**Product**
A low, self-driving warehouse robot. It drives under a goods shelf, lifts it, carries it to a picker and puts it back.

**Who needs it**
Builders of goods-to-person picking systems. They bring their own shelves, chargers and fleet software, and need a carrier that fits all three.

**Volume**
200 robots a year.

**Fits into**
- Shelves 1,000 x 1,000 mm on four corner legs, 800 mm clear between legs on every side, flat underside 285 mm above the floor
- Position codes on the floor and under the middle of each shelf
- Charging head: 48 V, 40 A, three contacts (plus, minus, pilot) 30 mm apart, 146 mm above the floor, reaching 40 mm into the robot. The robot's contacts must be dead off the dock.

**Targets**
- Payload 600 kg, centre of mass up to 1.0 m above the floor and 100 mm off centre in any direction
- Shelf legs at least 25 mm off the floor, lifted within 5 s
- Any shelf face presented to the picker: a quarter turn of the loaded shelf against the robot within 3 s
- Width up to 700 mm; turns on the spot within a 1,100 mm circle, also under a raised shelf
- 1.8 m/s with or without a shelf
- Robot mass 130 kg
- Two hours' work between charges

**Site**
- Indoors, dusty, 5 to 40 °C
- Floor joints and sills up to 5 mm; ramps up to 4 % without a shelf
- People walk in the aisles: ISO 3691-4, with person detection to PL d

**Maker**
A small-series machine builder. Injection tools are possible only for parts under 400 mm. Two fitters build each robot with hand tools, a small press and a hoist.

---

The height decides most of this robot. The shelf's underside is at 285 mm and its legs must rise 25 mm, so the top has to travel from well under 285 to over 310. I choose 258 mm down and a 60 mm stroke, which gives 318 mm up. Everything else has to stay lower than that plate: wheels, lift, battery and electronics.

In plan I take 624 mm between straight sides and cut the corners at an angle. With square corners, a body of this length would sweep about 1,100 mm and use up the whole circle.

**Six wheels that must all stay down**

Two driven wheels in the middle let the robot spin in place, and castors at both ends stop it tipping. On a rigid chassis, six wheels don't share a floor: a 5 mm sill under a castor can unload the drive wheels. Sprung drive wheels would need one spring force for an empty robot and for 600 kg more. I hinge the chassis instead. The front frame carries the drive wheels, and the rear frame pivots on it directly under the axle, 42 mm above the floor.

A lift platform bridges both frames. It is pinned to the front frame 162 mm ahead of the axle and stands on two short links 162 mm behind it. With castor swivels at 345 and 325 mm, the drive wheels get (183/345 + 163/325)/2 = 52 % of any centred shelf, so grip grows with load. Each castor pair sits on a freely rocking beam.

The price is that the drive wheels take all the roll. The shelf puts 3.0 kN on the axle and the robot about 0.7 kN, so each wheel has 1.85 kN. A shelf 100 mm to one side shifts 5,886 x 100/574 = 1,025 N, and a curve at 0.25 m/s² another 600 x 0.25 x 1,000/574 = 260 N. The light wheel keeps about 570 N.

Lengthways, a stop at 1 m/s² moves the resultant of a shelf 100 mm ahead to about 189 mm. That is past the pins, so the rear links pull 5,886 x 27/324 = 490 N. Half of this comes off the rear castors, where I estimate 430 N of the robot's own weight. They stay down, but without much in hand. With a shelf I therefore limit the drives to 0.5 m/s² forward, 0.25 sideways and 1 m/s² in a stop.

The hinge may fold 3 degrees. At shell height that moves the rear shell 191 x sin 3° = 10 mm, so the shells part by 11 mm, and steel dowels stop the hinge before covers meet.

Each wheel needs 749 kg x 0.5 m/s² x 0.1 m/2 = 19 Nm to accelerate, plus 7 Nm for rolling at a resistance of 0.02. A 750 W motor of 2.4 Nm on a 15:1 hub reducer gives 32 Nm after losses and 80 Nm at peak; the reducer is rated at 100 Nm. At 3,000 rpm a 200 mm wheel runs 2.1 m/s.

**Lifting around a camera**

Cameras must look up and down on the centre line, so a single central screw is out. A scissor lift needs its greatest force when flat, which is where this one starts. I use two Tr32 x 6 screws, 85 mm ahead of and behind the centre, fixed to a carrier, with turning bronze nuts in the platform. The nuts carry 85-tooth gears of module 2 that mesh directly. They turn opposite ways, so one screw is right-handed and the other left-handed. No belt or second motor is needed to keep them level.

Shelf, carrier and turntable weigh 6.3 kN. Four 25 mm guide posts take an offset load: 589 Nm over four posts and a 63 mm bush spacing is 2.3 kN per bush, which costs about 2.2 kN of friction at 0.12. The need is 8.5 kN. A 750 W motor through 17:1 gives 2π x 40.8 Nm x 0.28/6 mm = 12 kN, and I rate the lift at 9 kN. Ball screws would waste less but run back under load. This thread's lead angle of 3.8 degrees holds by itself, and the motor has a brake too. The stroke takes 60/17.5 = 3.4 s.

Each nut runs on a thrust ball bearing. A tapered roller bearing below it takes the pull when an offset load tips the carrier or the lift meets its lower stop.

For turning, a slewing ring with a 300 mm bore leaves the upper camera its view. A 1 m square shelf of 600 kg has 100 kg·m². At the rated 150 Nm a quarter turn takes 2 x √(1.57/1.5) = 2.0 s; an offset load and the ring's friction make it about 2.3 s. The drive sits on the carrier, so no cable turns. In a stop the ring sees about 1 kNm, which its supplier has to confirm.

**Making 200 a year**

The frames are sand-cast A356. A welded steel tub would need dozens of brackets for the same bosses, and it would be a poorer heat sink. The castings have 8 mm floors and outer walls, 1.1 to 1.5 degrees of draft and 2.5 mm of stock where they are milled. I estimate local stresses up to about 107 MPa over a sill, more than the alloy bears as cast, so the frames have to be heat-treated to T6 before machining; the model names only A356 yet.

Platform, carrier, turntable ring and top plate are milled from 6061 plate. Windows in the first two and pockets in the last save mass. Rubber pads stand 1 mm proud of the top plate for grip. The beams are laser-cut steel.

The shells are too big for an injection tool, so they are vacuum-formed ABS, both off one form and then routed differently. The front fascia is moulded in two halves, each inside the 400 mm limit, as are the wheel arches and grease cups.

**Power, people and cables**

Dust rules out vents. The motor drivers and brake resistor lie on milled rails of the front frame, which takes their heat. I estimate an average draw of 300 W, and 80 % of a 48 V, 24 Ah pack lasts three hours at that. Off the dock, a relay and the converter's blocking diodes keep the charging contacts dead.

A safety scanner looks out through a slot in the front shell. From 2.1 m/s the robot needs 2.2 m to stop, so the longest field is 2.8 m. Nothing looks astern, so the robot reverses only to dock, at 0.1 m/s, behind a 12 mm contact strip.

The thin cables between the frames cross in a slack dip on the hinge's axis, the two battery cores by a clip under the platform. Those to the turntable motor and upper camera hang in hairpins; the 7 mm motor cable bends at 35 mm radius, five diameters.

**Putting it together**

The frames are pinned first, then beams, castors, wheel drives and power electronics go on. The lift is built on a bench and hoisted in as one unit. Its pins are slip fits with a thread for drawing them, so it comes out again without a press. The electronics deck, battery and covers follow. With rear shell, socket panel and straps off, the battery slides out astern.

**Against the brief**

- Payload: met by calculation for the lift, 8.5 kN of the 12 calculated. Frame strength isn't shown: sand-cast A356-T6 bears only about 60 MPa over many millions of cycles, so the life at 107 MPa over sills has to be worked out, and ribs deepened if it is short, before a test. The suppliers have to confirm 1 kNm on the slewing ring and 3.1 kN on the reducer of the heavier wheel.
- Offset and height of load: met within the limits set on the drives. A full stop in a curve leaves the light wheel at the limit of its grip, so that stop runs longer; to be tested. It must end inside the 2.8 m field, so the controller holds the loaded robot to 1.8 m/s: a straight stop then takes 1.8²/2 = 1.6 m and leaves 1.2 m for the response time and the slipping wheel.
- Fit under the shelf: met, with 27 mm to spare, from which the safety mat named below takes its thickness. Reading the codes is to be tested.
- Leg clearance: met with a centred shelf, 33 mm less a little squeeze in pads and tyres. An offset shelf leans on tyres, posts and carrier; whether its lowest leg loses less than 8 mm has still to be worked out.
- Lift time: met, 3.4 s plus ramps. Quarter turn: met, about 2.3 s.
- Width: met, 629 mm over the shell screws. Turning circle: met, about 995 mm over the corners of the contact strips; a raised shelf's legs leave 800 x √2 = 1,131 mm.
- Speed: met without a shelf, 2.1 m/s by rating. With one, 1.8 m/s stands only if the stop in a curve ends inside the scanner's field; to be tested.
- Mass: missed. I estimate 149 kg, 15 % over. Cast frames and steel lift parts are the reason. Thinner castings would raise stresses that already reach 107 MPa, so I ask the buyer: will 149 kg do, and the mat's weight besides?
- Sills and ramps: the fold is met, 1.8 and 2.3 of 3 degrees. Starting against a 5 mm sill isn't: with a shelf 100 mm ahead the front castors need about 2.6 kN x 0.63 = 1.6 kN of push, all that the wheels give at peak. Larger castors or a run-up must be worked out before crossing and stopping on a sill with an offset shelf are tested.
- Charging head: met in place; the contacts lie about 30 mm inside the rear strip, within the head's reach of 40 mm. The pack's supplier has to confirm charging at 40/24 = 1.7 C.
- Fleet software: open. The computer has Wi-Fi, but the interface must be agreed with the buyer.
- Endurance, dust and heat: to be tested.
- ISO 3691-4: missed, and until it is met, the robot can't be released to aisles where people walk. The raised plate closes on the shell to 9 mm with no skirt, and a hand there would be trapped. People must be kept away while it lowers. The shell roofs and the slopes at their sides need a pressure-sensitive mat under the plate that stops the lift and raises it again. Its whole thickness must come out of the 27 mm under the shelf, as a full fold needs the 9 mm: it tips the plate's ends, 236 mm beyond the pins, 236 x sin 1.5° = 6 mm towards the shells. The mat's thickness, its fit on the slopes, its wiring to the safety relay and the plate's new height have still to be worked out, and the model doesn't have the mat yet. The front strip is 16 mm deep in the middle and 12 mm at the corners, like the rear strip. A stop from 0.1 m/s takes 7 mm of that, and the strips' supplier has to confirm that they yield so far. At any higher speed the scanner has to stop the robot before it touches anyone. The scanner's part, to PL d, is to be validated. In a spin or quarter turn the rear corners, and the shelf's at 707 mm from the centre, sweep where it can't look; a second scanner or other guard is needed and isn't in the model yet.
- Volume and tool size: met by the choice of processes; the largest moulding, half a fascia, is about 313 mm wide. Assembly by two fitters: to be tested.

design.py (build123d, millimetres) builds the pieces and their assembly, and ends with product, the parts list, where each made piece names the folder of its shop programs. Its other words: bodies: what moves as one, the first standing still; joins: how the copies of a body hold; joints: a tree, each at 0 in the pose drawn; stops: copies that meet at the end of a range; loops: pins that close a linkage; couples: gears, screws, belts and cables; rolls: how it runs on the floor; cables: drawn only; order: each copy with the way it comes from, and how far; show: about six seconds of the product at work; along: threaded on before the wire is fixed; carries: the load of its use; yearly: how many are made in a year; spec: the ratings, loads, sizes and flows of such a product; lead: screwed in along its way; drives: what moves each axis; tools: tool points with their payload; unit: two parts of one bought reducer or screw. Part 1 of 4:

FILE: design.py
"""Shelf-lifting warehouse robot: hinged cast chassis, two hub drives, screw lift and geared turntable. Front is +x."""

import functools
import math

from build123d import *


BOTH = (-1, 1)
QUARTERS = [(i, j) for i in BOTH for j in BOTH]
UP = (Align.CENTER, Align.CENTER, Align.MIN)
DOWN = (Align.CENTER, Align.CENTER, Align.MAX)
CLEAR = {3: 3.4, 4: 4.5, 5: 5.5, 6: 6.6, 8: 9}  # ISO 273 medium
PITCH = {3: 0.5, 4: 0.7, 5: 0.8, 6: 1, 8: 1.25}
COUNTERBORE = {4: (8, 5), 5: (10, 6), 6: (11, 7), 8: (14, 9)}
SUNK_HEAD = 2.24  # ISO 10642, in diameters
LEAD_IN = 0.5
SLIP = 0.04  # comes off a spigot that is pushed in by hand
TIGHT = 0.02  # comes off the seat of a bearing or dowel


def circle_of(circle, count, first=0, centre=(0, 0)):
    """Evenly spaced points on a bolt circle."""
    turns = [math.radians(first + 360 * k / count) for k in range(count)]
    return [(centre[0] + circle / 2 * math.cos(t), centre[1] + circle / 2 * math.sin(t)) for t in turns]


def corners_of(length, width, centre=(0, 0)):
    return [(centre[0] + i * length / 2, centre[1] + j * width / 2) for i, j in QUARTERS]


def at_height(points, z):
    return [(x, y, z) for x, y in points]


# Body in plan: straight sides, corner facets, bowed ends
HALF_WIDTH = 312
FACET_START = (370, HALF_WIDTH)
FACET_END = (439, 205)
HALF_LENGTH = 450
CORNER_R = 24
DRAFT, MOULD_DRAFT = 1.5, 1
SLOPE = math.tan(math.radians(DRAFT))
FACET_ANGLE = math.degrees(math.atan2(FACET_END[0] - FACET_START[0], FACET_START[1] - FACET_END[1]))
UNDERSIDE = 22
SKIRT_TOP = 66

# Shells
SHELL_WALL = 3
SHELL_BOTTOM = 67.5
SHELL_TOP = 233
SHELL_GAP = 11
LEDGE = (152, 164, 10)  # from z, to z, step inward
END_SHOULDER = (202, 26)  # from z, step inward
SIDE_SHOULDER = (218, 12)
BLEND = 3
SCOOP_Z, SCOOP_HALF, SCOOP_RUN, SCOOP_ANGLE = 207, 190, 22, 40
SHELL_OPENING_R, PLUG_NOTCH_AT, PLUG_NOTCH_R = 274, (215, 140), 38  # the notch passes the turntable motor's plugs
SLOT_Z = (168, 191)
SLOT_X = (323, 317)
SHELL_SCREW_X = (140, 306)
SHELL_SCREW_Z = 75
SOCKET_Z, SOCKET_SIZE = 146, (120, 44)
SOCKET_BODY, SOCKET_SCREW_Y = (90, 30), 53
KEY_AT, RELEASE_AT = (110, 88), (-110, 88)
PANEL_X, PANEL_THICK, PANEL_SCREWS = -430, 3, [(-60, 93), (60, 93)]
PANEL_OUTLINE = [(72, 130, 5), (104, 130, 5), (104, 66, 5), (172, 66, 5)]  # z and y

# Wheels and arches
WHEEL_D, WHEEL_WIDTH = 200, 50
AXLE_Z = WHEEL_D / 2
TYRE_EDGE_R = 5
RIM_D = 166
RIM_WEB, RIM_RECESS_D, RIM_SEAT_DEPTH = 16, 152, 9
TREAD, TYRE_SIDE, TYRE_KEYS, TYRE_KEY_D = 7, 4, (175, 12), 5  # the tyre wraps the rim's crown and runs through holes in it
HUB_D = 116
CAP_THICK = 3
WHEEL_BOLTS = (136, 6, 48)  # circle, count, first angle
CAP_BOLTS = (70, 3, 61)
JACK_SCREW = (132, 1, 22)  # pushes the wheel off its pilot
ARCH_R = (105, 126)
ARCH_TOP, ARCH_EDGE = 218, 1
ARCH_WALL, ARCH_DEPTH = 3, (46, 24)
ARCH_GAP = {1: 2, -1: 5}  # to the front shell, and to the rear one, which swings
ARCH_SCREWS = [(-32, 84), (32, 84)]  # from the axle

# Fascia, measured along the corner facet from the side
FASCIA_X, FASCIA_TOP, FASCIA_WALL = 352, 138, 3
RECESS = (12, 112, 84, 134, 16)  # from, to, bottom, top, depth
STOP_AT = (34, 113)
RESET_AT = (88, 118)
SILL_RIB = (54, 3, 4)  # along, width, height
LENS_AT, LENS_SIZE, LENS_THICK = (63, 58), (110, 16), 4
LAMP_BOARD, LAMP_Z, LAMP_DEPTH = (100, 30), 53, 12
LAMP_HOLES = [(-30, -10), (30, -10)]
FASCIA_CHIN = (36, 8)  # from z, step inward
FASCIA_LEDGE_Z, FASCIA_LEDGE = 70, 42
LEDGE_THICK, LEDGE_AT_SCREWS = (3.5, 2.4), 2.85  # at root and edge
LAMP_WAY = (429, 168)
BUMPER_FROM, BUMPER_Z, BUMPER_HEIGHT, BUMPER_THICK = 12, 43, 12, 12
BUMPER_NOSE = 16  # the front strip deepens from the corners to the middle
REAR_BUMPER_THICK = 12  # no scanner looks astern, so it takes up the 7 mm of a stop from docking speed
BUMPER_GAP, BUMPER_LEAD_Y, BUMPER_LEAD_D = 2, 108, 8
BACKING_THICK, BACKING_GAP = (2.5, 1.8), 1  # ribs that lead a blow on the strip into the cast nose: at root and edge
FACET_BACKING, BOW_BACKING_FROM = (16, 120, 35), 118  # from, to and z of the rib under the lamp board, and where the next begins
FASCIA_SCREWS = [(377, 244), (410, 185), (418, 40)]
LEDGE_HOLES = [(FASCIA_SCREWS, CLEAR[5]), ([LAMP_WAY, (LAMP_WAY[0], BUMPER_LEAD_Y)], 12)]

# Top plate and funnel
PLATE_Z, PLATE_THICK = 242, 15
PLATE_HALF = (398, 301)
PLATE_CORNER = ((329, 301), (376, 232))
PLATE_CORNER_R, PLATE_EDGE = 25, 1
PLATE_OPENING_D = 356
PLATE_BOLTS = (490, 8, 0)
PLATE_POCKETS, PLATE_POCKET_DEPTH = [(324, 0, 108, 290), (278, 263, 76, 46)], 8  # underneath, clear of the pads: x, y, length, width
LABEL_X, LABEL_SIZE, LABEL_DEPTH = 324, (64, 112), 4
PAD_FROM, PAD_TO, PAD_THICK, PAD_SUNK, PAD_GAP = 162, 228, 3, 2, 0.3
FUNNEL_TOP, FUNNEL_D, FUNNEL_MOUTH_D, FUNNEL_THROAT_D, FUNNEL_DEPTH, FUNNEL_THICK = 238, 350, 144, 100, 19, 2
FUNNEL_LAND, FUNNEL_BEND_R = 3, 3
FUNNEL_BOLTS = (324, 4, 5)

# Cast frames
FLOOR_TOP, RIB_TOP, PAD_TOP = 30, 44, 48
CAST_WALL, ROOT_R, STOCK = 8, 4, 2.5
NOSE_INSET = 22
FRAME_SPLIT, FRAME_GAP = -108, 6
WALL_Y = (222, 240)  # machined faces of the drive walls and links
WALL_TOP = 196
SPAR_Y = (242, 260)  # machined faces of the rear spars
SPAR_TOP, SPAR_NOSE = 74, -98
WALL_TAIL = (-138, 80)  # x and height
RIB_Y = (62, 154)
RIB_X = {1: (-76, 78, 248), -1: (-127, -248)}
CROSS_BEAM, CROSS_BEAM_TOP, LUG_RIB_TOP = 12, 84, 52
TOOL_WAY = 2  # a wall in line with a pin's seat is drilled so much wider, to let the reamer through
RAIL_WIDTH, RAIL_HALF = 16, 154
FEED_RIB_TOP = 36  # a low rib feeds each lone boss as the casting freezes
FED_FROM = {"fuse": -RIB_Y[1], "contactor": -RIB_Y[0], "precharge": -RIB_Y[0], "imu": RIB_Y[0], "converter": -WALL_Y[1], "relay": -WALL_Y[1],
            "charge relay": RIB_Y[0], "dock fuse": RIB_Y[0]}  # y of the main rib or wall that feeds each unit's bosses
HOIST_X, HOIST_Z = 218, {1: 98, -1: 76}
DRIVE_FACE_END = 98
TOWER_FACE_Z, TOWER_CUT, SPAR_FACE_Z, LUG_FACE_Z = 102, 66, 40, 40
DECK_Z = 108
DECK_POST_X, DECK_POST_Y = (282, 345), 230
FLOOR_WINDOW_D = 96
SHELL_LUG, SHELL_LUG_TOP = (16, 12), SHELL_SCREW_Z + 9

# Suspension
# The hinge lies under the axle, so the frames fold by the floor's own angle: 3 degrees take a 5 % ramp, a 10 mm step or an 8 mm sill.
# The castor beams rock freely, so the drive wheels take all roll moment. The platform stands midway between axle and castors and gives them 52 % of the shelf.
HINGE = (0, 42)
HINGE_SWING = 3
HINGE_Y, HINGE_TOP, HINGE_ARM, HINGE_RIB = RIB_Y[1], 56, 19, 17
ARM_ROOT_R, ARM_ROOT_LENGTH = 8, 18
HAUNCH_X, HAUNCH_TOP = (-226, -196, -96, -36), 76  # between the harness and the wheel motor each hinge arm rises with its bending moment
FORK_RIB, FORK_RIB_TOP = 24, 46  # leads the hinge's load from each fork into the drive wall
TIE_X, TIE_WIDTH, TIE_TOP = -214, 66, 46  # leads the link's load from the spar into the hinge arm
HINGE_EYE, HINGE_NOSE, HINGE_GAP, HINGE_CHEEK = 24, 16, 1.5, 12
HINGE_SLOT, HINGE_SLOT_END, HINGE_FORK_X = HINGE_EYE + 2 * HINGE_GAP, 26, (-86, 40)
HINGE_GRIP = HINGE_SLOT + 2 * HINGE_CHEEK
HINGE_BUSH = dict(bore=16, outside=18, length=11, flange=(24, 1))
LIMITER, LIMITER_D, LIMITER_HOLE = (-114, 54), 12, 24  # reamer and ram reach its seat through the opening for the wheel arch
PLATFORM_PIN_X, LINK_FOOT_Z = 162, 80  # the link seats lie in one free line above skirt and ribs
PIN_D, PIN_FLANGE, KEEPER_AT, PULLER_DEPTH = 20, (42, 4), 16, 10
PIN_END, PIN_END_PLAY = 5, 0.3
BUSH_D = 23
PIVOT_BUSH = dict(bore=PIN_D, outside=BUSH_D, length=15, flange=(30, 1.5))
EYE_WIDTH, EYE_R, EYE_GAP = 18, 17, 2
LINK_LUG_TOP = LINK_FOOT_Z + EYE_R + 2
BLOCK_LENGTH, BLOCK_DROP, BLOCK_SCREW_PITCH = 52, 22, 36
BEAM_X, BEAM_SIZE, BEAM_THICK, BEAM_LUG, BEAM_SWING = {1: 345, -1: -325}, (76, 404), 15, 30, 2
BEAM_WINDOW = (44, 52)
BEAM_BLOCK_X = BEAM_LUG / 2 + EYE_GAP + EYE_WIDTH / 2
PIVOT_GRIP, BEAM_GRIP = 2 * EYE_WIDTH + EYE_GAP, 2 * BEAM_BLOCK_X + EYE_WIDTH
BEAM_PIN = dict(d=PIN_D, grip=BEAM_GRIP, head=(26, 3), groove=(19, 1.3))  # grooves to DIN 471
HINGE_PIN = dict(d=HINGE_BUSH["bore"], grip=HINGE_GRIP, head=(20, 3), groove=(15.2, 1.1))
CASTOR_Y, CASTOR_HEIGHT, CASTOR_D, CASTOR_WIDTH, CASTOR_TRAIL, CASTOR_BOLTS, CASTOR_WELL_D = 150, 82, 65, 64, 20, (50, 80), 128
CASTOR_PLATE = 10
BEAM_PIN_Z = CASTOR_HEIGHT - BLOCK_DROP
BEAM_STOP_Z = CASTOR_HEIGHT - 2.4

# Drives
SERVO_750 = dict(size=80, length=140, pilot=70, circle=90, screw=6, shaft=19, shaft_length=35, key=6)
SERVO_400 = dict(size=60, length=125, pilot=50, circle=70, screw=5, shaft=14, shaft_length=30, key=5)
SERVO_FLANGE, BRAKE_LENGTH, ENCODER_LENGTH, PLUG_HEIGHT = 10, 36, 28, 14
WHEEL_RATIO = 15
REDUCER_SPIGOT = (110, 19)
REDUCER_FLANGE = (188, 144, 10)  # across, over flats, thick
REDUCER_BOLTS = [p for p in circle_of(170, 8) if abs(p[0]) > 1]
WHEEL_FACE = HALF_WIDTH - WALL_Y[1]
LIFT_BOX = dict(servo=SERVO_750, ratio=5, drop=58, neck=58, pilot=60, circle=80, screw=6, shaft=20, shoulder=8, key=6, teeth=25, hub=40, guard_screws=45)
TURN_BOX = dict(servo=SERVO_400, ratio=20, drop=56, neck=45, pilot=50, circle=70, screw=5, shaft=16, shoulder=6, key=5, teeth=20, hub=34, guard_screws=75)
MODULE, BACKLASH = 2, 0.12
PINION_HUB, PINION_FACE = 13, 18
GUARD_GAP, GUARD_WALL, GUARD_HEIGHT = 2, 13, 20

# Lift
STROKE, OVERTRAVEL = 60, 1
PLATFORM_Z, PLATFORM_THICK = 148, 20
PLATFORM_TOP = PLATFORM_Z + PLATFORM_THICK
PLATFORM_PIN_Z = PLATFORM_Z - BLOCK_DROP
PLATFORM_HALF = (PLATFORM_PIN_X + BLOCK_LENGTH / 2 + 3, WALL_Y[0] - EYE_GAP)
PLATFORM_TAIL = (-231, 100, 140)  # carries the lift drive: x, and half its width at tip and root
PLATFORM_WINDOWS = [(92, 118, 84, 30), (134, -118, 68, 24), (-82, -125, 74, 30), (-45, 140, 100, 70)]  # x, y, length, width
BLOCK_Y = PLATFORM_HALF[1] - EYE_WIDTH / 2
BLOCK_SCREWS = [(x + s * BLOCK_SCREW_PITCH / 2, y) for x, y in corners_of(2 * PLATFORM_PIN_X, 2 * BLOCK_Y) for s in BOTH]
CARRIER_Z, CARRIER_THICK = 193, 15
CARRIER_TOP = CARRIER_Z + CARRIER_THICK
CARRIER_CORNERS = [(-183, 210, 28), (172, 210, 28), (265, 42, 15)]
CARRIER_WINDOWS = [(0, -50, 60, 160), (0, 100, 110, 56)]
POSTS = corners_of(310, 364)
POST_D, POST_HEAD, POST_ROOT_R, POST_BOLTS = 25, (54, 10), 2.5, (41, 6, 0)
POST_PLAY = 0.04  # f7
POST_HOLE_D = 30  # each post finds its place in its sleeve before its head is screwed down
POST_SCREWS = [p for post in POSTS for p in circle_of(*POST_BOLTS, post)]
SLEEVE_D, SLEEVE_BORE, SLEEVE_FLANGE, SLEEVE_BOLT_CIRCLE, SLEEVE_DROP, GUIDE_BUSH_LENGTH = 38, 28, (66, 8), 52, 64, 25
SLEEVE_RISE = CARRIER_Z - PLATFORM_TOP - OVERTRAVEL
SLEEVE_TURNS = [30 * i * j for i, j in QUARTERS]  # one screw of each sleeve lies between those of the pivot block
SLEEVE_SCREWS = [p for post, turn in zip(POSTS, SLEEVE_TURNS) for p in circle_of(SLEEVE_BOLT_CIRCLE, 4, 45 + turn, post)]
POST_LENGTH = CARRIER_THICK + SLEEVE_RISE + SLEEVE_DROP + STROKE + 2 * OVERTRAVEL
END_WASHER = (32, 4)
SCREW_D, SCREW_PITCH, SCREW_LENGTH = 32, 6, 131  # ISO 2904 Tr32 x 6
SCREW_FLANK_R = (SCREW_D - SCREW_PITCH / 2) / 2
SCREW_COLLAR, SCREW_RELIEF, SCREW_TONGUE = (40, 6), (24, 11), (24, 18)
SCREW_LAND = (10, 0.5)  # the carrier pitches on this ridge, so that its flexing doesn't bend the screw
SCREW_RELIEF_R = 3  # a shelf that stands to one side does bend it, so the relief has round roots
SCREW_STUD, SCREW_STUD_PITCH, SCREW_STUD_THREAD, SCREW_TOP = 16, 1.5, 11.5, 28
GREASE_WAY_Z, GREASE_WAY_D = -26, 3  # it opens into the nut while the lift is down
NUT_Z, NUT_D, NUT_FLANGE, NUT_SPIGOT_D, NUT_DROP, NUT_THREAD = 162, 45, (64, 8), 42, 46, 15  # NUT_Z is the flange's underside
THRUST_BEARING, RADIAL_BEARING, LOCKNUT = (45, 65, 14), (45, 68, 15), (45, 65, 10)  # 51109, 32909, KM9
THRUST_SEAT, THRUST_RELIEF_D = 5, 67  # only the housing washer is gripped; cage and shaft washer run free
RADIAL_CUP, LOCKNUT_FACE = (60, 65, 12), 56  # the ends of the raceway, and the cup's width
HOUSING_D, HOUSING_LENGTH, HOUSING_FLANGE, HOUSING_BOLTS = 80, 37, (108, 7), (94, 4, 75)
CUP_WALL, CUP_EAR, CUP_BOLTS = 2, (12, 3), (100, 2, 120)
GEAR_TEETH, GEAR_FACE, GEAR_BOLTS, GEAR_HOLES, GEAR_HOLE_D = 85, 16, (55, 6, 0), (116, 9, 30), 25
# A right-hand screw behind the centre and a left-hand one ahead of it: the gears on their nuts mesh, and the thrust lies under the load.
SCREWS = [(end * MODULE * GEAR_TEETH / 2, 0) for end in BOTH]
LIFT_MESH_ANGLE = 210
LIFT_PINION_AT = circle_of(MODULE * (GEAR_TEETH + LIFT_BOX["teeth"]), 1, LIFT_MESH_ANGLE, SCREWS[0])[0]
FLAG_AT, FLAG_SCREWS = (-82, -134), [(20, -7), (20, 7)]
LIMIT_PITCH, LIMIT_SENSOR, LIMIT_HOLES = 44, (36, 16, 14), (14, 28)

# Turntable
SLEW_BORE, SLEW_RACE, SLEW_TEETH, SLEW_RING, SLEW_STEP = 300, 352, 208, 20, 4
SLEW_INNER_BOLTS, SLEW_OUTER_BOLTS = (324, 12, 15), (386, 12, 15)
SLEW_DOWEL, DOWEL_FLOAT = (8, 24), 1  # one dowel of each pair locates; the other stands in a radial slot and may be off its pitch by so much
INNER_DOWELS, OUTER_DOWELS = (circle_of(bolts[0], 2, 150) for bolts in (SLEW_INNER_BOLTS, SLEW_OUTER_BOLTS))
TURN_PINION_AT = (MODULE * (SLEW_TEETH + TURN_BOX["teeth"]) / 2, 0)
TABLE_Z, TABLE_D = CARRIER_TOP + SLEW_STEP + SLEW_RING, 516
TABLE_THICK = PLATE_Z - TABLE_Z
DOWEL_PROUD, PLATE_DOWEL_D = (SLEW_DOWEL[1] - TABLE_THICK) / 2, SLEW_DOWEL[0] + 0.1
HOME_AT, HOME_PIN_D = circle_of(470, 1, -30)[0], 10

# Electrics
CAMERA_BOLTS, CAMERA_FLANGE, LOWER_CAMERA_Z = corners_of(88, 88), 3, 90
DRIVERS, DRIVER_BOLTS = [(120, -86), (120, 86)], (84, 120)
RAILS = [DRIVERS[0][0] + k * DRIVER_BOLTS[0] / 2 for k in (-1, 0, 1)]  # the drivers lie on them in thermal paste, and the frame is their heat sink
PORT_Z = 100
UNITS = {"fuse": ((212, -152), 90, 72), "contactor": ((212, -72), 90, 72), "precharge": ((212, -12), 0, 56), "imu": ((212, 40), 90, 56),
         "converter": ((196, -274), 0, 88), "relay": ((290, -274), 0, 96), "brake resistor": ((250, 274), 0, 168), "charge relay": ((-404, 0), 90, 72),
         "dock fuse": ((-410, 100), 90, 52)}  # place, turn, length over the feet
RESISTOR_AT, _, RESISTOR_LENGTH = UNITS["brake resistor"]  # it lies on a rail too
RESISTOR_CUT = RESISTOR_LENGTH - 6
FOOT = 4
DECK_THICK, SHEET = 3, 2
DECK_TOP = DECK_Z + DECK_THICK
DECK_LINE = [(266.5, 86), (266.5, DECK_Z + DECK_THICK / 2), (408.5, DECK_Z + DECK_THICK / 2), (408.5, 90)]  # middle of the sheet
DECK_PLAN = [(260, 195), (273, 195), (273, 240, 4), (348, 240, 4), (382, 187, 4), (420, 187)]
DECK_TONGUE = (53, 73, 0.6)  # from and to along the facet, and its gap; it takes a blow on the stop button
COMPUTER_AT, COMPUTER_BOLTS = (362, 114), (60, 124)
SCANNER_AT, SCANNER_BOLTS, SCANNER_HEAD_D = (372, 0), (36, 64), 70
FAN_AT, FAN_BOLTS = (314, 204), (32, 32)
ANTENNA_AT = (310, -202)
BOARD_AT, BOARD_SIZE, BOARD_BOLTS, BOARD_THICK, STANDOFF = (340, -118), (100, 120), (90, 110), 1.6, 10
BOARD_PLUGS = {"supply": (-43, -43), "relay": (-43, -30), "lift down": (-43, -15), "lift up": (-43, -1), "home": (-43, 13), "drivers": (-43, 26), "imu": (-43, 41),
               "computer": (-25, 53), "fan": (-8, 53), "battery": (-22, -55), "charger": (-8, -55), "right lamp": (43, -35), "left lamp": (43, 35)}
SPACER = 50
LINER_Z = DECK_TOP + SPACER
FOAM = (3, 2.2)  # free, and squeezed
LINER_TOP, LINER_FOAM_X = SHELL_TOP - SHELL_WALL - FOAM[1], 344  # its upper flange props the shell's roof
LINER_LINE = [(356, LINER_TOP - SHEET / 2), (313, LINER_TOP - SHEET / 2), (313, LINER_Z + SHEET / 2), (HALF_LENGTH, LINER_Z + SHEET / 2)]
LINER_OUTLINE = [(0, HALF_WIDTH), (200, HALF_WIDTH), (200, 195, 3), (SHELL_TOP, 195)]  # z and y
TRAY_BACK = PANEL_X + PANEL_THICK
TRAY_LINE = [(TRAY_BACK + SHEET / 2, 84), (TRAY_BACK + SHEET / 2, DECK_Z + SHEET / 2), (-245, DECK_Z + SHEET / 2), (-245, 92)]
TRAY_PLAN = [(-430, 72), (-410, 72, 3), (-410, 212, 5), (-395, 240, 5), (-240, 240)]
BATTERY_X, BATTERY = -328, (156, 410, 105)
STRAP_WIDTH, STRAP_GROOVE = 24, 5
STRAP_LINE = [(s * x, z) for s in BOTH for x, z in [(DECK_POST_Y + 10, SHEET / 2), ((BATTERY[1] + SHEET + 1) / 2, SHEET / 2), ((BATTERY[1] + SHEET + 1) / 2, BATTERY[2] - STRAP_GROOVE + FOAM[1] + SHEET / 2)][::-s]]
LARGE_CLIP, SMALL_CLIP, CLIP_BAND, CLIP_WIDTH, CLIP_EAR = 13.4, 6.4, 1, 10, 7
HARNESS_Y, CROSSING_X = -209, 262  # a clip before and behind each guide post holds the floor harness off its end washer
CLIPS = {  # what carries it, place, turn, bore
    "battery": ("platform", (0, -62, PLATFORM_Z), 180, LARGE_CLIP), "lift motor": ("platform", (-6, 6, PLATFORM_Z), 135, LARGE_CLIP),
    "turntable lower": ("platform", (152, 118, PLATFORM_Z), 0, LARGE_CLIP), "turntable upper": ("carrier", (152, 118, CARRIER_Z), 0, LARGE_CLIP),
    "camera lower": ("platform", (88, -118, PLATFORM_Z), 180, SMALL_CLIP), "camera upper": ("carrier", (88, -118, CARRIER_Z), 180, SMALL_CLIP),
    "sensors": ("platform", (30, -195, PLATFORM_TOP), 0, SMALL_CLIP),
    **{f"floor {k}": ("front frame" if x > 0 else "rear frame", (x, HARNESS_Y, PAD_TOP), 0, LARGE_CLIP) for k, x in enumerate((-192, -124, 58, 120, 196), 1)},
    **{f"floor crossing {k}": ("front frame", (CROSSING_X, y, PAD_TOP), 90, SMALL_CLIP) for k, y in enumerate((120, -26), 1)},
    **{f"deck {k}": ("deck", (280, y, DECK_TOP), -90, LARGE_CLIP) for k, y in enumerate((140, 40, -48, -209), 1)},
}
SPACED_CLIP, CLIP_SPACER = "turntable lower", 25  # it hangs on a spacer, to open the loop of the motor cable
LOOP_LEG = {"turntable": 50, "camera": 44}
FLAG_SEEN = PLATFORM_TOP + LIMIT_SENSOR[2] / 2 - CARRIER_Z
FLAG_LINE = [(0, FLAG_SEEN - STROKE - 5), (0, -SHEET / 2), (28, -SHEET / 2)]


def side_plane(y):
    """A sketch plane with x forward and y up; it faces the robot's right."""
    return Plane.XZ.offset(-y)


def facet_plane(side, along=0, z=0, depth=0):
    """A plane on a front corner facet, facing outward."""
    out = Vector(math.cos(math.radians(FACET_ANGLE)), side * math.sin(math.radians(FACET_ANGLE)), 0)
    run = Vector(abs(out.Y), -side * out.X, 0)
    return Plane(Vector(FACET_START[0], side * FACET_START[1], z) + run * along - out * depth, x_dir=run * -side, z_dir=out)


def polygon(points, plane=Plane.XY):
    """A face through points (u, v) or (u, v, corner radius)."""
    with BuildSketch() as outline:
        flat = [p[:2] for p in points]
        turning = sum(a[0] * b[1] - a[1] * b[0] for a, b in zip(flat, flat[1:] + flat[:1]))
        Polygon(*(flat if turning > 0 else flat[::-1]), align=None)
        for u, v, radius in (p for p in points if len(p) == 3):
            fillet(outline.vertices().sort_by_distance((u, v, 0))[0], radius)
    return plane * outline.sketch.face()


def half_section(points):
    """The face (radius, z) that is revolved about z."""
    return polygon(points, Plane.XZ)


def plan(z, side_in, end_in, start, radius=CORNER_R):
    """One half of the body in plan at height z, from x = start, set in from the sides and from facets and end."""
    tilt = math.radians(FACET_ANGLE)
    sag = HALF_LENGTH - FACET_END[0]
    bow = (FACET_END[1] ** 2 + sag ** 2) / (2 * sag)
    centre = HALF_LENGTH - bow
    facet = (FACET_START[0] - centre) * math.cos(tilt) + FACET_START[1] * math.sin(tilt) - end_in
    y0 = HALF_WIDTH - side_in
    x0 = centre + (facet - y0 * math.sin(tilt)) / math.cos(tilt)
    meet = tilt - math.acos(facet / (bow - end_in))
    x1, y1 = centre + (bow - end_in) * math.cos(meet), (bow - end_in) * math.sin(meet)
    with BuildSketch() as outline:
        with BuildLine():
            Polyline((x1, y1), (x0, y0), (start, y0), (start, -y0), (x0, -y0), (x1, -y1))
            ThreePointArc((x1, -y1), (HALF_LENGTH - end_in, 0), (x1, y1))
        make_face()
        fillet(outline.vertices().filter_by(lambda v: v.X > start + 1), radius)
    face = outline.sketch.face()
    return Pos(0, 0, z) * (face if face.normal_at().Z > 0 else -face)


def lean(z):
    """How far the drafted skin stands in at height z."""
    return (z - SKIRT_TOP) * SLOPE


def skin_line(knees, wall):
    """Knees (z, inset) of the skin, or of the surface a wall's thickness inside it."""
    slopes = [(b[1] - a[1]) / (b[0] - a[0]) for a, b in zip(knees, knees[1:])]
    lines = [(m, a[1] - m * a[0] + wall * math.hypot(1, m)) for a, m in zip(knees, slopes)]
    heights = [(d - c) / (m - n) for (m, c), (n, d) in zip(lines, lines[1:])]

    def inset(z):
        total = lines[0][0] * z + lines[0][1]
        for h, m, n in zip(heights, slopes, slopes[1:]):
            total += (n - m) * (max(z - h, 0) if abs(z - h) >= BLEND else (z - h + BLEND) ** 2 / (4 * BLEND))
        return total

    return heights, inset


@functools.cache
def shell_body(wall=0, start=SHELL_GAP / 2, bottom=SHELL_BOTTOM):
    """The solid form of a shell; with a wall, the room inside it."""
    z0, z1, step = LEDGE
    end_knees, end_in = skin_line([(z, lean(z) + s) for z, s in ((0, 0), (z0, 0), (z1, step), (END_SHOULDER[0], step), (SHELL_TOP, step + END_SHOULDER[1]))], wall)
    side_knees, side_in = skin_line([(z, lean(z) + s) for z, s in ((0, 0), (SIDE_SHOULDER[0], 0), (SHELL_TOP, SIDE_SHOULDER[1]))], wall)
    levels = [bottom, *(h + k * BLEND for h in sorted(end_knees + side_knees) for k in BOTH), SHELL_TOP - wall]
    tilt = math.radians(SCOOP_ANGLE)
    with BuildPart() as body:
        for k, (low, high) in enumerate(zip(levels, levels[1:])):
            heights = (low, (low + high) / 2, high) if k % 2 else (low, high)
            loft([plan(z, side_in(z), end_in(z), start, CORNER_R - wall) for z in heights], ruled=not k % 2)
        for side in BOTH:
            out = Vector(0, side * math.cos(tilt), math.sin(tilt))
            foot = Vector(0, side * (HALF_WIDTH - lean(SCOOP_Z)), SCOOP_Z) - out * wall
            scoop = [(-SCOOP_HALF, 0), (SCOOP_HALF, 0), (SCOOP_HALF + 3 * SCOOP_RUN, 21), (-SCOOP_HALF - 3 * SCOOP_RUN, 21)]
            extrude(polygon(scoop, Plane(foot, x_dir=(1, 0, 0), z_dir=Vector(1, 0, 0).cross(out))), amount=60, both=True, mode=Mode.SUBTRACT)
    return body.part


def arch_outline(gap=0):
    """The wheel arch from the side, about the axle."""
    with BuildSketch() as outline:
        Circle(ARCH_R[1] + gap)
        with Locations((0, ARCH_TOP - AXLE_Z + 1.2 * gap)):
            Rectangle(300, 50, align=(Align.CENTER, Align.MIN), mode=Mode.SUBTRACT)
    return outline.sketch.face()


def arch_cutout(end):
    """A shell's opening for the arch; it is nowhere narrower than the arch, so that the shell lifts off."""
    with BuildSketch() as cutout:
        add(arch_outline(ARCH_GAP[end]))
        Rectangle(2 * ARCH_R[1] + 1, 2 * ARCH_R[1], align=(Align.CENTER, Align.MAX))
    return cutout.sketch.face()


def shell_screw_planes(end):
    """Where the shell screws bear, square to the drafted side."""
    return [Plane((end * x, side * (HALF_WIDTH - lean(SHELL_SCREW_Z)), SHELL_SCREW_Z), x_dir=(1, 0, 0), z_dir=(0, side, SLOPE)) for side in BOTH for x in SHELL_SCREW_X]


def front_shell_windows():
    """The scanner slot and the fascia's notch, from the side."""
    far = HALF_LENGTH + 20
    return [polygon([(SLOT_X[0], SLOT_Z[0], 6), (far, SLOT_Z[0]), (far, SLOT_Z[1]), (SLOT_X[1], SLOT_Z[1], 4)]),
            polygon([(FASCIA_X - 1, SKIRT_TOP - 20), (far, SKIRT_TOP - 20), (far, FASCIA_TOP + 1), (FASCIA_X - 1, FASCIA_TOP + 1, 6)])]


def plate_outline(inset=0):
    (x0, y0), (x1, y1) = PLATE_CORNER
    with BuildSketch() as outline:
        with BuildLine():
            for s in BOTH:
                Polyline((s * x1, s * y1), (s * x0, s * y0), (-s * x0, s * y0), (-s * x1, s * y1))
                ThreePointArc((s * x1, -s * y1), (s * PLATE_HALF[0], 0), (s * x1, s * y1))
        make_face()
        fillet(outline.vertices(), PLATE_CORNER_R)
        if inset:
            offset(amount=-inset)
    face = outline.sketch.face()
    return face if face.normal_at().Z > 0 else -face


def both_sides(points):
    """A plan outline from its left half."""
    return points + [(x, -y, *r) for x, y, *r in reversed(points)]


def tapped(d, depth=None):
    """A thread at each current location; a blind one is drilled three pitches deeper."""
    if depth is None:
        Hole(d / 2)
        return
    for across, deep in ((d, depth), (tap_drill(d), depth + 3 * PITCH[d])):
        Cylinder(across / 2, deep, align=DOWN, mode=Mode.SUBTRACT)


def tap_drill(d):
    return round(d - PITCH[d] + 0.01, 1)


def seat(d, depth=None):
    """A fitting bore with its lead-in, at each current location."""
    Hole(d / 2, depth)
    Cone(d / 2, d / 2 + 2 * LEAD_IN, 2 * LEAD_IN, mode=Mode.SUBTRACT)


def dowel_seats(dowels, d):
    """A round hole for the first dowel, and a radial slot for the second."""
    with BuildSketch() as seats:
        with Locations(dowels[0]):
            Circle(d / 2)
        with Locations(dowels[1]):
            SlotCenterToCenter(2 * DOWEL_FLOAT, d, rotation=math.degrees(math.atan2(dowels[1][1], dowels[1][0])))
    return seats.sketch


def counterbored(d, depth=None):
    CounterBoreHole(CLEAR[d] / 2, COUNTERBORE[d][0] / 2, depth or COUNTERBORE[d][1])


def countersunk(d):
    CounterSinkHole(CLEAR[d] / 2, SUNK_HEAD * d / 2, None, 90)


def tube_section(bore, outside, z0, z1, edge=0.0):
    r, big = bore / 2, outside / 2
    if not edge:
        return [(r, z0), (big, z0), (big, z1), (r, z1)]
    return [(r, z0 + edge), (r + edge, z0), (big - edge, z0), (big, z0 + edge), (big, z1 - edge), (big - edge, z1), (r + edge, z1), (r, z1 - edge)]


def gear_outline(teeth):
    """Involute spur teeth of 20 degrees, one of them on +x."""
    pitch, pressure = MODULE * teeth / 2, math.radians(20)
    base, root, tip = pitch * math.cos(pressure), pitch - 1.25 * MODULE, pitch + MODULE
    foot = max(base, root + 0.3 * MODULE)

    def half(r):
        roll = math.acos(base / r)
        return (math.pi * MODULE / 2 - BACKLASH) / (2 * pitch) + math.tan(pressure) - pressure - math.tan(roll) + roll

    def point(r, turn):
        return r * math.cos(turn), r * math.sin(turn)

    step, flare, edges = 2 * math.pi / teeth, half(foot) + 0.18 * MODULE / root, []
    for at in (k * step for k in range(teeth)):
        rising, falling = ([point(r, at + s * half(r)) for r in (foot, pitch, tip)] for s in BOTH)
        edges += [Edge.make_line(point(root, at - flare), rising[0]), Edge.make_three_point_arc(*rising), Edge.make_line(rising[2], falling[2]),
                  Edge.make_three_point_arc(*falling[::-1]), Edge.make_line(falling[0], point(root, at + flare)), Edge.make_line(point(root, at + flare), point(root, at + step - flare))]
    return Face(Wire(edges))


def bent_section(line, thick):
    """The section in x and z of a sheet along its middle line, bent square with an inner radius of one thickness."""
    ways = [(Vector(b) - Vector(a)).normalized() for a, b in zip(line, line[1:])]
    faces = []
    for side in BOTH:
        points = []
        for p, u, v in zip(line, ways[:1] + ways, ways + ways[-1:]):
            turn = u.cross(v).Z
            at = Vector(p) + Vector(0, 0, 1).cross(u + v if turn else u) * (side * thick / 2)
            points.append((at.X, at.Y, thick * (1.5 - 0.5 * side * turn)) if turn else (at.X, at.Y))
        faces += points[::side]
    return polygon(faces, Plane.XZ)


def key_top(shaft, key):
    """How far a DIN 6885 key reaches from the axis."""
    return shaft / 2 + (key - 1) / 2


def unit_place(name):
    (x, y), turn, _ = UNITS[name]
    return Location((x, y, PAD_TOP), (0, 0, turn))


def unit_screws(end, names=UNITS):
    return [p for at, turn, length in map(UNITS.get, names) if end * at[0] > 0 for p in circle_of(length - 12, 2, turn, at)]


def floor_screws():
    """Where drivers and power parts are screwed to the frames."""
    return [p for at in DRIVERS for p in corners_of(*DRIVER_BOLTS, at)] + unit_screws(1) + unit_screws(-1)


def round_screws(bolts):
    """A bolt circle about each lift screw."""
    return [p for at in SCREWS for p in circle_of(*bolts, at)]


def hoist_points(end):
    return [(end * HOIST_X, s * (WALL_Y[1] - 6 if end > 0 else sum(SPAR_Y) / 2)) for s in BOTH]


def shell_lugs(end):
    y = HALF_WIDTH - lean(SHELL_LUG_TOP) - SHELL_WALL - SHELL_LUG[1] / 2 - 0.05
    return [(end * x, s * y) for x in SHELL_SCREW_X for s in BOTH]


def deck_posts(end):
    return [(end * x, s * DECK_POST_Y) for x in DECK_POST_X for s in BOTH]


def clip_seat(name):
    """A clip stands on what carries it, or hangs under it. The cable runs along x."""
    _, point, turn, _ = CLIPS[name]
    return Location(point, (0, 0, turn)) * Rot(180 * (point[2] in (PLATFORM_Z, CARRIER_Z)), 0, 0)


def clip_place(name):
    return clip_seat(name) * Pos(0, 0, CLIP_SPACER * (name == SPACED_CLIP))


def clip_ear(name, place=clip_seat):
    return place(name) * Pos(0, CLIPS[name][3] / 2 + CLIP_EAR, 0)


def clips_of(bore):
    return [name for name, clip in CLIPS.items() if clip[3] == bore]


def clip_screws(on):
    return [clip_ear(name) for name, clip in CLIPS.items() if clip[0] == on]


def clip_holes(on):
    return [(p.position.X, p.position.Y) for p in clip_screws(on)]


def frame_bosses(end):
    """The faced and tapped bosses of a frame: name, places, height, thread and radius."""
    shared = [("posts", deck_posts(end), DECK_Z, 5, 7.5), ("hoist bosses", hoist_points(end), HOIST_Z[end], 8, 9.8)]
    if end < 0:
        return shared + [("floor bosses", unit_screws(-1) + clip_holes("rear frame"), PAD_TOP, 4, 6)]
    return shared + [("fascia bosses", both_sides(FASCIA_SCREWS), FASCIA_LEDGE_Z, 5, 6), ("camera posts", CAMERA_BOLTS, LOWER_CAMERA_Z, 4, 6),
                     ("floor bosses", unit_screws(1) + clip_holes("front frame"), PAD_TOP, 4, 6)]


def feed_ribs(end):
    """The ribs that feed a frame's lone bosses: x and y of the boss, and the y of the main rib or wall."""
    units = [(x, y, to) for name, to in FED_FROM.items() for x, y in unit_screws(end, [name]) if abs(y - to) > CAST_WALL]
    if end < 0:
        return units + [(*clip_holes("rear frame")[-1], -HINGE_Y)]
    clips = [(x, y, -sum(WALL_Y) / 2) for x, y in clip_holes("front frame") if RAILS[0] < x < RIB_X[1][-1]]
    return units + clips + [(x, y, math.copysign(RIB_Y[0], y)) for x, y in CAMERA_BOLTS]


def deck_nuts():
    return corners_of(*COMPUTER_BOLTS, COMPUTER_AT) + corners_of(*FAN_BOLTS, FAN_AT) + [ANTENNA_AT] + clip_holes("deck")


def upright(x):
    """A sketch plane across the robot with x up and y to the left; it faces astern."""
    return Plane((x, 0, 0), x_dir=(0, 0, 1), z_dir=(-1, 0, 0))


# ---- Covers


def shell_opening():
    with BuildSketch() as opening:
        Circle(SHELL_OPENING_R)
        with Locations(PLUG_NOTCH_AT):
            Circle(PLUG_NOTCH_R)
    return opening.sketch.face()


def shell_blank(end):
    """A formed shell with its wheel arches, turntable opening and screw holes. Both shells come off one tool."""
    turn = Rot(0, 0, 90 - 90 * end)
    with BuildPart() as shell:
        add(turn * shell_body())
        add(turn * shell_body(SHELL_WALL, 0, SHELL_BOTTOM - 2), mode=Mode.SUBTRACT)
        extrude(Plane.XZ * Pos(0, AXLE_Z) * arch_cutout(end), amount=HALF_WIDTH + 5, both=True, mode=Mode.SUBTRACT)
        extrude(Pos(0, 0, SHELL_TOP) * shell_opening(), amount=10, both=True, mode=Mode.SUBTRACT)
        with Locations(*shell_screw_planes(end)):
            Hole(CLEAR[5] / 2, 2 * SHELL_WALL)
    return shell.part


def make_front_shell():
    with BuildPart() as shell:
        add(shell_blank(1))
        for window in front_shell_windows():
            extrude(Plane.XZ * window, amount=HALF_WIDTH + 5, both=True, mode=Mode.SUBTRACT)
    return shell.part


def rear_shell_windows():
    """Openings for the charging socket, the key and the release socket, in y and z"""
    with BuildSketch() as windows:
        with Locations((0, SOCKET_Z)):
            RectangleRounded(SOCKET_SIZE[0] + 4, SOCKET_SIZE[1] + 4, 6)
        with Locations(KEY_AT, RELEASE_AT):
            Circle(13)
    return windows.sketch


def make_rear_shell():
    with BuildPart() as shell:
        add(shell_blank(-1))
        extrude(Plane.YZ.offset(-HALF_LENGTH) * rear_shell_windows(), amount=30, mode=Mode.SUBTRACT)
    return shell.part


def lamp_plane(side):
    return facet_plane(side, LENS_AT[0], LAMP_Z, LAMP_DEPTH)


def fascia_sections(inset, *heights, start=FASCIA_X - 50):
    """The front of the body at these heights, with its chin."""
    chin = [FASCIA_CHIN[1] * max(FASCIA_CHIN[0] - z, 0) / (FASCIA_CHIN[0] - UNDERSIDE) for z in heights]
    return [plan(z, lean(z) + inset, lean(z) + inset + c, start, CORNER_R - inset) for z, c in zip(heights, chin)]


def recess_sections(wall=0):
    """Mouth and floor of the left recess for the buttons, or of its back."""
    start, stop, low, high, depth = RECESS
    w, h, r = (stop - start) / 2 + wall, (high - low) / 2 + wall, 5 + wall
    return [polygon([(-w + k, -h + 2 * k, r), (w - k, -h + 2 * k, r), (w - k, h - k / 3, r), (-w + k, h - k / 3, r)], facet_plane(1, (start + stop) / 2, (low + high) / 2, deep))
            for deep, k in ((-2, 0), (depth + wall, 3))]


def button_recess():
    """The room of the left recess; a rib crosses its sill between the buttons."""
    (along, width, height), sill, depth = SILL_RIB, RECESS[2], RECESS[4]
    with BuildPart() as recess:
        loft(recess_sections(), ruled=True)
        for deep, narrower, higher in ((1, 0.8, 0), (depth + 1, 0, 6)):
            with BuildSketch(facet_plane(1, along, sill, deep)):
                Rectangle(width - narrower, 2 * (height + higher))
        loft(ruled=True, mode=Mode.SUBTRACT)
    return recess.part


def backing_rib(start, stop, z):
    """A level rib inside the left fascia, between two places along the facet; it ends just short of the cast nose."""
    root, lip = (z + thick for thick in BACKING_THICK)
    edge = plan(lip, -NOSE_INSET, lean(z) + NOSE_INSET - BACKING_GAP, FASCIA_X - 45)
    ends = [facet_plane(1, along, 0, depth).origin for along, depth in ((start, -5), (stop, -5), (stop - 4, 150), (start + 4, 150))]
    with BuildPart() as rib:
        extrude(polygon([(p.X, p.Y) for p in ends], Plane.XY.offset(z)), amount=BACKING_THICK[0])
        loft([Pos(0, 0, -FASCIA_WALL) * edge, edge, plan(root, -NOSE_INSET, lean(z) + FASCIA_WALL - 1, FASCIA_X - 45)], ruled=True, mode=Mode.SUBTRACT)
    return rib.part

@functools.cache
def fascia_hollow(proud=0):
    """The left half with all that the mould's core forms, square to the corner facet."""
    wall, depth, far = FASCIA_WALL, RECESS[4], HALF_LENGTH + 20
    root, lip = (FASCIA_LEDGE_Z + thick for thick in LEDGE_THICK)
    edge = plan(lip, 10, FASCIA_LEDGE, FASCIA_X - 45)
    with BuildPart() as fascia:
        loft(fascia_sections(-proud, UNDERSIDE, FASCIA_CHIN[0], FASCIA_TOP + 5, start=FASCIA_X - 30), ruled=True)
        loft([Pos(0, 0, -2 * wall) * edge, edge, *fascia_sections(wall, root, FASCIA_TOP + 6)], ruled=True, mode=Mode.SUBTRACT)
        loft(fascia_sections(wall, UNDERSIDE - 1, FASCIA_CHIN[0], FASCIA_LEDGE_Z), ruled=True, mode=Mode.SUBTRACT)
        with BuildPart():
            loft(recess_sections(wall), ruled=True)
            with Locations(lamp_plane(1)), Locations(*LAMP_HOLES):
                Cone(3, 3.4, LAMP_DEPTH, align=UP)
            add(backing_rib(*FACET_BACKING))
            add(backing_rib(BOW_BACKING_FROM, HALF_WIDTH + 10, BUMPER_Z - 1))
            loft(fascia_sections(wall / 2, UNDERSIDE, FASCIA_CHIN[0], FASCIA_TOP + 5), ruled=True, mode=Mode.INTERSECT)
        extrude(polygon([(FASCIA_X, 0), (far, 0), (far, FASCIA_TOP), (FASCIA_X, FASCIA_TOP, 5)], side_plane(0.3)), amount=-HALF_WIDTH - 5, mode=Mode.INTERSECT)
        with Locations(facet_plane(1, *STOP_AT, depth)):
            Hole(22.4 / 2, wall + 1)  # IEC 60947-5-1 panel hole
        with Locations(facet_plane(1, *RESET_AT, depth)):
            Hole(16.4 / 2, wall + 1)
        with BuildSketch(facet_plane(1, *LENS_AT, -2)):
            RectangleRounded(LENS_SIZE[0] + 0.4, LENS_SIZE[1] + 0.4, 3)
        extrude(amount=-8, mode=Mode.SUBTRACT)
        with Locations(lamp_plane(1)), Locations(*LAMP_HOLES):
            Cylinder(2.3 / 2, 9, align=UP, mode=Mode.SUBTRACT)
    return fascia.part


@functools.cache
def make_left_fascia():
    with BuildPart() as fascia:
        add(fascia_hollow())
        add(button_recess(), mode=Mode.SUBTRACT)
        for points, d in LEDGE_HOLES:
            with Locations(*at_height(points, FASCIA_LEDGE_Z)):
                Hole(d / 2, FASCIA_WALL + 1)
        with Locations(Plane.YZ.offset(HALF_LENGTH)), Locations((BUMPER_LEAD_Y, BUMPER_Z)):
            Hole(BUMPER_LEAD_D / 2, NOSE_INSET + 5)
    return fascia.part


def make_right_fascia():
    with BuildPart() as fascia:
        add(make_left_fascia())
        mirror(about=Plane.XZ, mode=Mode.REPLACE)
    return fascia.part


def make_light_lens():
    with BuildPart() as lens:
        with BuildSketch():
            RectangleRounded(*LENS_SIZE, 2.8)
        extrude(amount=LENS_THICK)
    return lens.part


def arch_bore(z):
    return ARCH_R[0] - (WHEEL_FACE - z) * math.tan(math.radians(MOULD_DRAFT))


def arch_side_view():
    """The arch ends at the underside; only above the reducer's flange does it reach the drive wall."""
    foot, low, shroud = REDUCER_FLANGE[1] / 2 + 5, UNDERSIDE - AXLE_Z, WHEEL_FACE - ARCH_DEPTH[0]
    return polygon([(foot, 0), (WHEEL_D, 0), (WHEEL_D, WHEEL_FACE), (low, WHEEL_FACE), (low + 1, shroud), (foot - 1, shroud)], Plane.YZ)


def make_wheel_arch():
    """Trim ring and dust shroud, moulded along the axle; z runs outward from the drive wall."""
    face, lip, flat = WHEEL_FACE, ARCH_DEPTH[1], ARCH_TOP - AXLE_Z
    taper = ARCH_R[0] - arch_bore(face - lip)
    with BuildPart() as arch:
        for at_lip, at_face, mode in ((taper, 0, Mode.ADD), (ARCH_WALL - taper, ARCH_WALL, Mode.SUBTRACT)):
            low, high = face - lip, face - at_face
            with BuildPart(mode=mode):
                with Locations((0, 0, low)):
                    Cone(ARCH_R[1] - at_lip, ARCH_R[1] - at_face, high - low, align=UP)
                extrude(polygon([(-WHEEL_D, low), (flat - at_lip, low), (flat - at_face, high), (-WHEEL_D, high)], Plane.YZ), amount=WHEEL_D, both=True, mode=Mode.INTERSECT)
        Cone(arch_bore(0) + ARCH_WALL, ARCH_R[0] + ARCH_WALL, face, align=UP)
        fillet(arch.edges().filter_by_position(Axis.Z, face - ARCH_WALL - 0.1, face - ARCH_WALL + 0.1), 1)
        with Locations((0, 0, ARCH_WALL)):
            Cone(arch_bore(ARCH_WALL), ARCH_R[0], face - ARCH_WALL, align=UP, mode=Mode.SUBTRACT)
        chamfer(arch.faces().sort_by(Axis.Z)[-1].edges(), ARCH_EDGE)
        extrude(arch_side_view(), amount=WHEEL_D, both=True, mode=Mode.INTERSECT)
        with Locations(*ARCH_SCREWS):
            Hole(CLEAR[5] / 2, 10)
    return arch.part


def plate_pockets():
    with BuildSketch() as pockets:
        for x, y, length, width in PLATE_POCKETS:
            with Locations(*corners_of(2 * x, 2 * y)):
                RectangleRounded(length, width, 12)
    return pockets.sketch


def make_top_plate():
    with BuildPart() as plate:
        extrude(plate_outline(), amount=PLATE_THICK)
        Hole(PLATE_OPENING_D / 2)
        chamfer(plate.edges().group_by(Axis.Z)[-1], PLATE_EDGE)
        extrude(plate_pockets(), amount=PLATE_POCKET_DEPTH, mode=Mode.SUBTRACT)
        with BuildSketch(Plane.XY.offset(PLATE_THICK)):
            with PolarLocations((PAD_FROM + PAD_TO) / 2, 4):
                Rectangle(PAD_TO - PAD_FROM, 2 * PLATE_HALF[0] + 40)
        extrude(amount=-PAD_SUNK, mode=Mode.SUBTRACT)
        with BuildSketch(Plane.XY.offset(PLATE_THICK)):
            with Locations((LABEL_X, 0)):
                RectangleRounded(*LABEL_SIZE, 4.5)
        extrude(amount=-LABEL_DEPTH, mode=Mode.SUBTRACT)
        with Locations(*at_height(circle_of(*PLATE_BOLTS), PLATE_THICK)):
            counterbored(8)
        extrude(dowel_seats(OUTER_DOWELS, PLATE_DOWEL_D), amount=DOWEL_PROUD + 1, mode=Mode.SUBTRACT)
    return plate.part


def pad(x0, x1, y0, y1):
    """The rubber that lies in this part of the plate's grooves."""
    with BuildPart() as rubber:
        with BuildSketch():
            add(plate_outline(PLATE_EDGE))
            Circle(PLATE_OPENING_D / 2 + PLATE_EDGE, mode=Mode.SUBTRACT)
            with Locations(((x0 + x1) / 2, (y0 + y1) / 2)):
                RectangleRounded(x1 - x0 - 2 * PAD_GAP, y1 - y0 - 2 * PAD_GAP, 1, mode=Mode.INTERSECT)
            with Locations(*circle_of(*PLATE_BOLTS)):
                Circle(COUNTERBORE[8][0] / 2, mode=Mode.SUBTRACT)
        extrude(amount=PAD_THICK)
    return rubber.part


def make_cross_pad():
    return pad(PAD_FROM, PAD_TO, -HALF_WIDTH, HALF_WIDTH)


def make_side_pad():
    return pad(-PAD_FROM, PAD_FROM, PAD_FROM, PAD_TO)


def make_corner_pad():
    return pad(PAD_TO, HALF_LENGTH, PAD_FROM, PAD_TO)


def funnel_line(below=0):
    """The funnel's upper face as (radius, z, bend radius), or a face so far below it."""
    foot, mouth = FUNNEL_THROAT_D / 2 + FUNNEL_LAND, FUNNEL_MOUTH_D / 2
    shift = below * math.tan(math.atan2(FUNNEL_DEPTH, mouth - foot) / 2)
    return [(FUNNEL_THROAT_D / 2, -below), (foot + shift, -below, FUNNEL_BEND_R + below), (mouth + shift, FUNNEL_DEPTH - below, FUNNEL_BEND_R + FUNNEL_THICK - below), (FUNNEL_D / 2, FUNNEL_DEPTH - below)]


def make_funnel_disc():
    with BuildPart() as disc:
        revolve(half_section(funnel_line() + funnel_line(FUNNEL_THICK)[::-1]))
        with Locations(*circle_of(*FUNNEL_BOLTS)):
            Hole(CLEAR[4] / 2)
    return disc.part


# ---- Chassis


def flank(half, top, base=FLOOR_TOP - 2, slope=SLOPE):
    """One side of a cast rib, wall or boss as (offset, z): drafted, and filleted into the floor."""
    root = half + (top - FLOOR_TOP) * slope
    toe = root + ROOT_R + 0.3
    return [(toe + (FLOOR_TOP - base) * slope, base), (toe, FLOOR_TOP - 0.3), (root, FLOOR_TOP - 0.3, ROOT_R), (half, top)]


def rib_section(plane, middle, half, top, **more):
    side = flank(half, top, **more)
    return polygon([(middle + s * u, *rest) for s in BOTH for u, *rest in side[::-s]], plane)


def cast_rib(plane, middle, width, top, start, stop):
    """A rib along x (section on Plane.YZ) or along y (on Plane.XZ), with sloping ends."""
    ends = [(start - 5, UNDERSIDE), (stop + 5, UNDERSIDE), (stop, top + 4), (start, top + 4)]
    with BuildPart() as rib:
        extrude(rib_section(plane, middle, width / 2, top), amount=HALF_LENGTH, both=True)
        extrude(polygon(ends, Plane.YZ if plane == Plane.XZ else Plane.XZ), amount=HALF_LENGTH, both=True, mode=Mode.INTERSECT)
    add(rib.part)


def bosses(points, top, radius):
    """Cast bosses with machining stock on top."""
    with BuildPart() as boss:
        revolve(half_section([(0, FLOOR_TOP - 2), *flank(radius - STOCK * SLOPE, top + STOCK), (0, top + STOCK)]))
    with Locations(*points):
        add(boss.part)


def drafted_blocks(points, length, width, top, base=FLOOR_TOP - 1):
    """Cast blocks, sized at their top."""
    grow = (top - base) * SLOPE
    with BuildPart() as block:
        with BuildSketch(Plane.XY.offset(base)):
            RectangleRounded(length + 2 * grow, width + 2 * grow, 3 + grow)
        extrude(amount=top - base, taper=DRAFT)
    with Locations(*points):
        add(block.part)


def frame_plan(end, z, inset, start):
    """The faces that make up a frame's outline; the front one stands back behind the fascia."""
    if end < 0:
        return [Rot(0, 0, 180) * plan(z, inset, inset, -start, CORNER_R - inset)]
    x, y = FASCIA_X - 2 - inset, HALF_WIDTH - inset
    return [polygon(both_sides([(start, y), (x, y, 3.5)]), Plane.XY.offset(z)), plan(z, inset + NOSE_INSET, inset + NOSE_INSET, BEAM_X[end] - 70, 14 - inset)]


def hinge_slot(y, stock=0):
    """The gap of a hinge fork in plan, open to the rear."""
    half, back = HINGE_SLOT / 2 - stock, FRAME_SPLIT - 20
    return polygon([(back, y - half), (HINGE_SLOT_END - stock, y - half, 10.5 - stock), (HINGE_SLOT_END - stock, y + half, 10.5 - stock), (back, y + half)])


def hinge_cuts(width):
    """The y of the cutter paths that face both sides of the forks, or of the eyes."""
    return [side * HINGE_Y + s * (width / 2 + 10) for side, s in QUARTERS]


def arm_root(edge, y):
    """The fillet between a hinge arm and the floor; it runs on round the floor's edge."""
    half, top, back, front = HINGE_ARM / 2 - 0.3, FLOOR_TOP - 0.2, edge - ARM_ROOT_LENGTH, edge - 0.3
    foot = half + (RIB_TOP - UNDERSIDE) * SLOPE
    with BuildPart() as root:
        extrude(polygon([(back, UNDERSIDE), (front, UNDERSIDE), (front - 0.3, top, ROOT_R), (back, top)], side_plane(y)), amount=2 * HINGE_ARM, both=True)
        extrude(polygon([(y - foot, UNDERSIDE), (y + foot, UNDERSIDE), (y + half, RIB_TOP), (y - half, RIB_TOP)], Plane.YZ.offset(back)), amount=2 * ARM_ROOT_LENGTH)
        fillet(root.edges().filter_by(lambda e: half < abs(e.center().Y - y) < foot and back + 1 < e.center().X < edge and UNDERSIDE + 1 < e.center().Z < FLOOR_TOP), ARM_ROOT_R)
        split(bisect_by=Plane((back, y, top - 1), z_dir=(2, 0, -1)))
    add(root.part)


def arm_haunch(y):
    """The deeper middle of a hinge arm."""
    low, (back, crest, brow, front) = HINGE_TOP - 4, HAUNCH_X
    halves = [(HINGE_RIB / 2 - 0.1 - (z - HINGE_TOP) * SLOPE, z) for z in (low - 1, HAUNCH_TOP + 1)]
    with BuildPart() as haunch:
        extrude(polygon([(y + s * half, z) for s in BOTH for half, z in halves[::s]], Plane.YZ), amount=HALF_LENGTH, both=True)
        extrude(polygon([(back, low), (crest, HAUNCH_TOP, 20), (brow, HAUNCH_TOP, 20), (front, low)], Plane.XZ), amount=HALF_WIDTH, both=True, mode=Mode.INTERSECT)
    add(haunch.part)
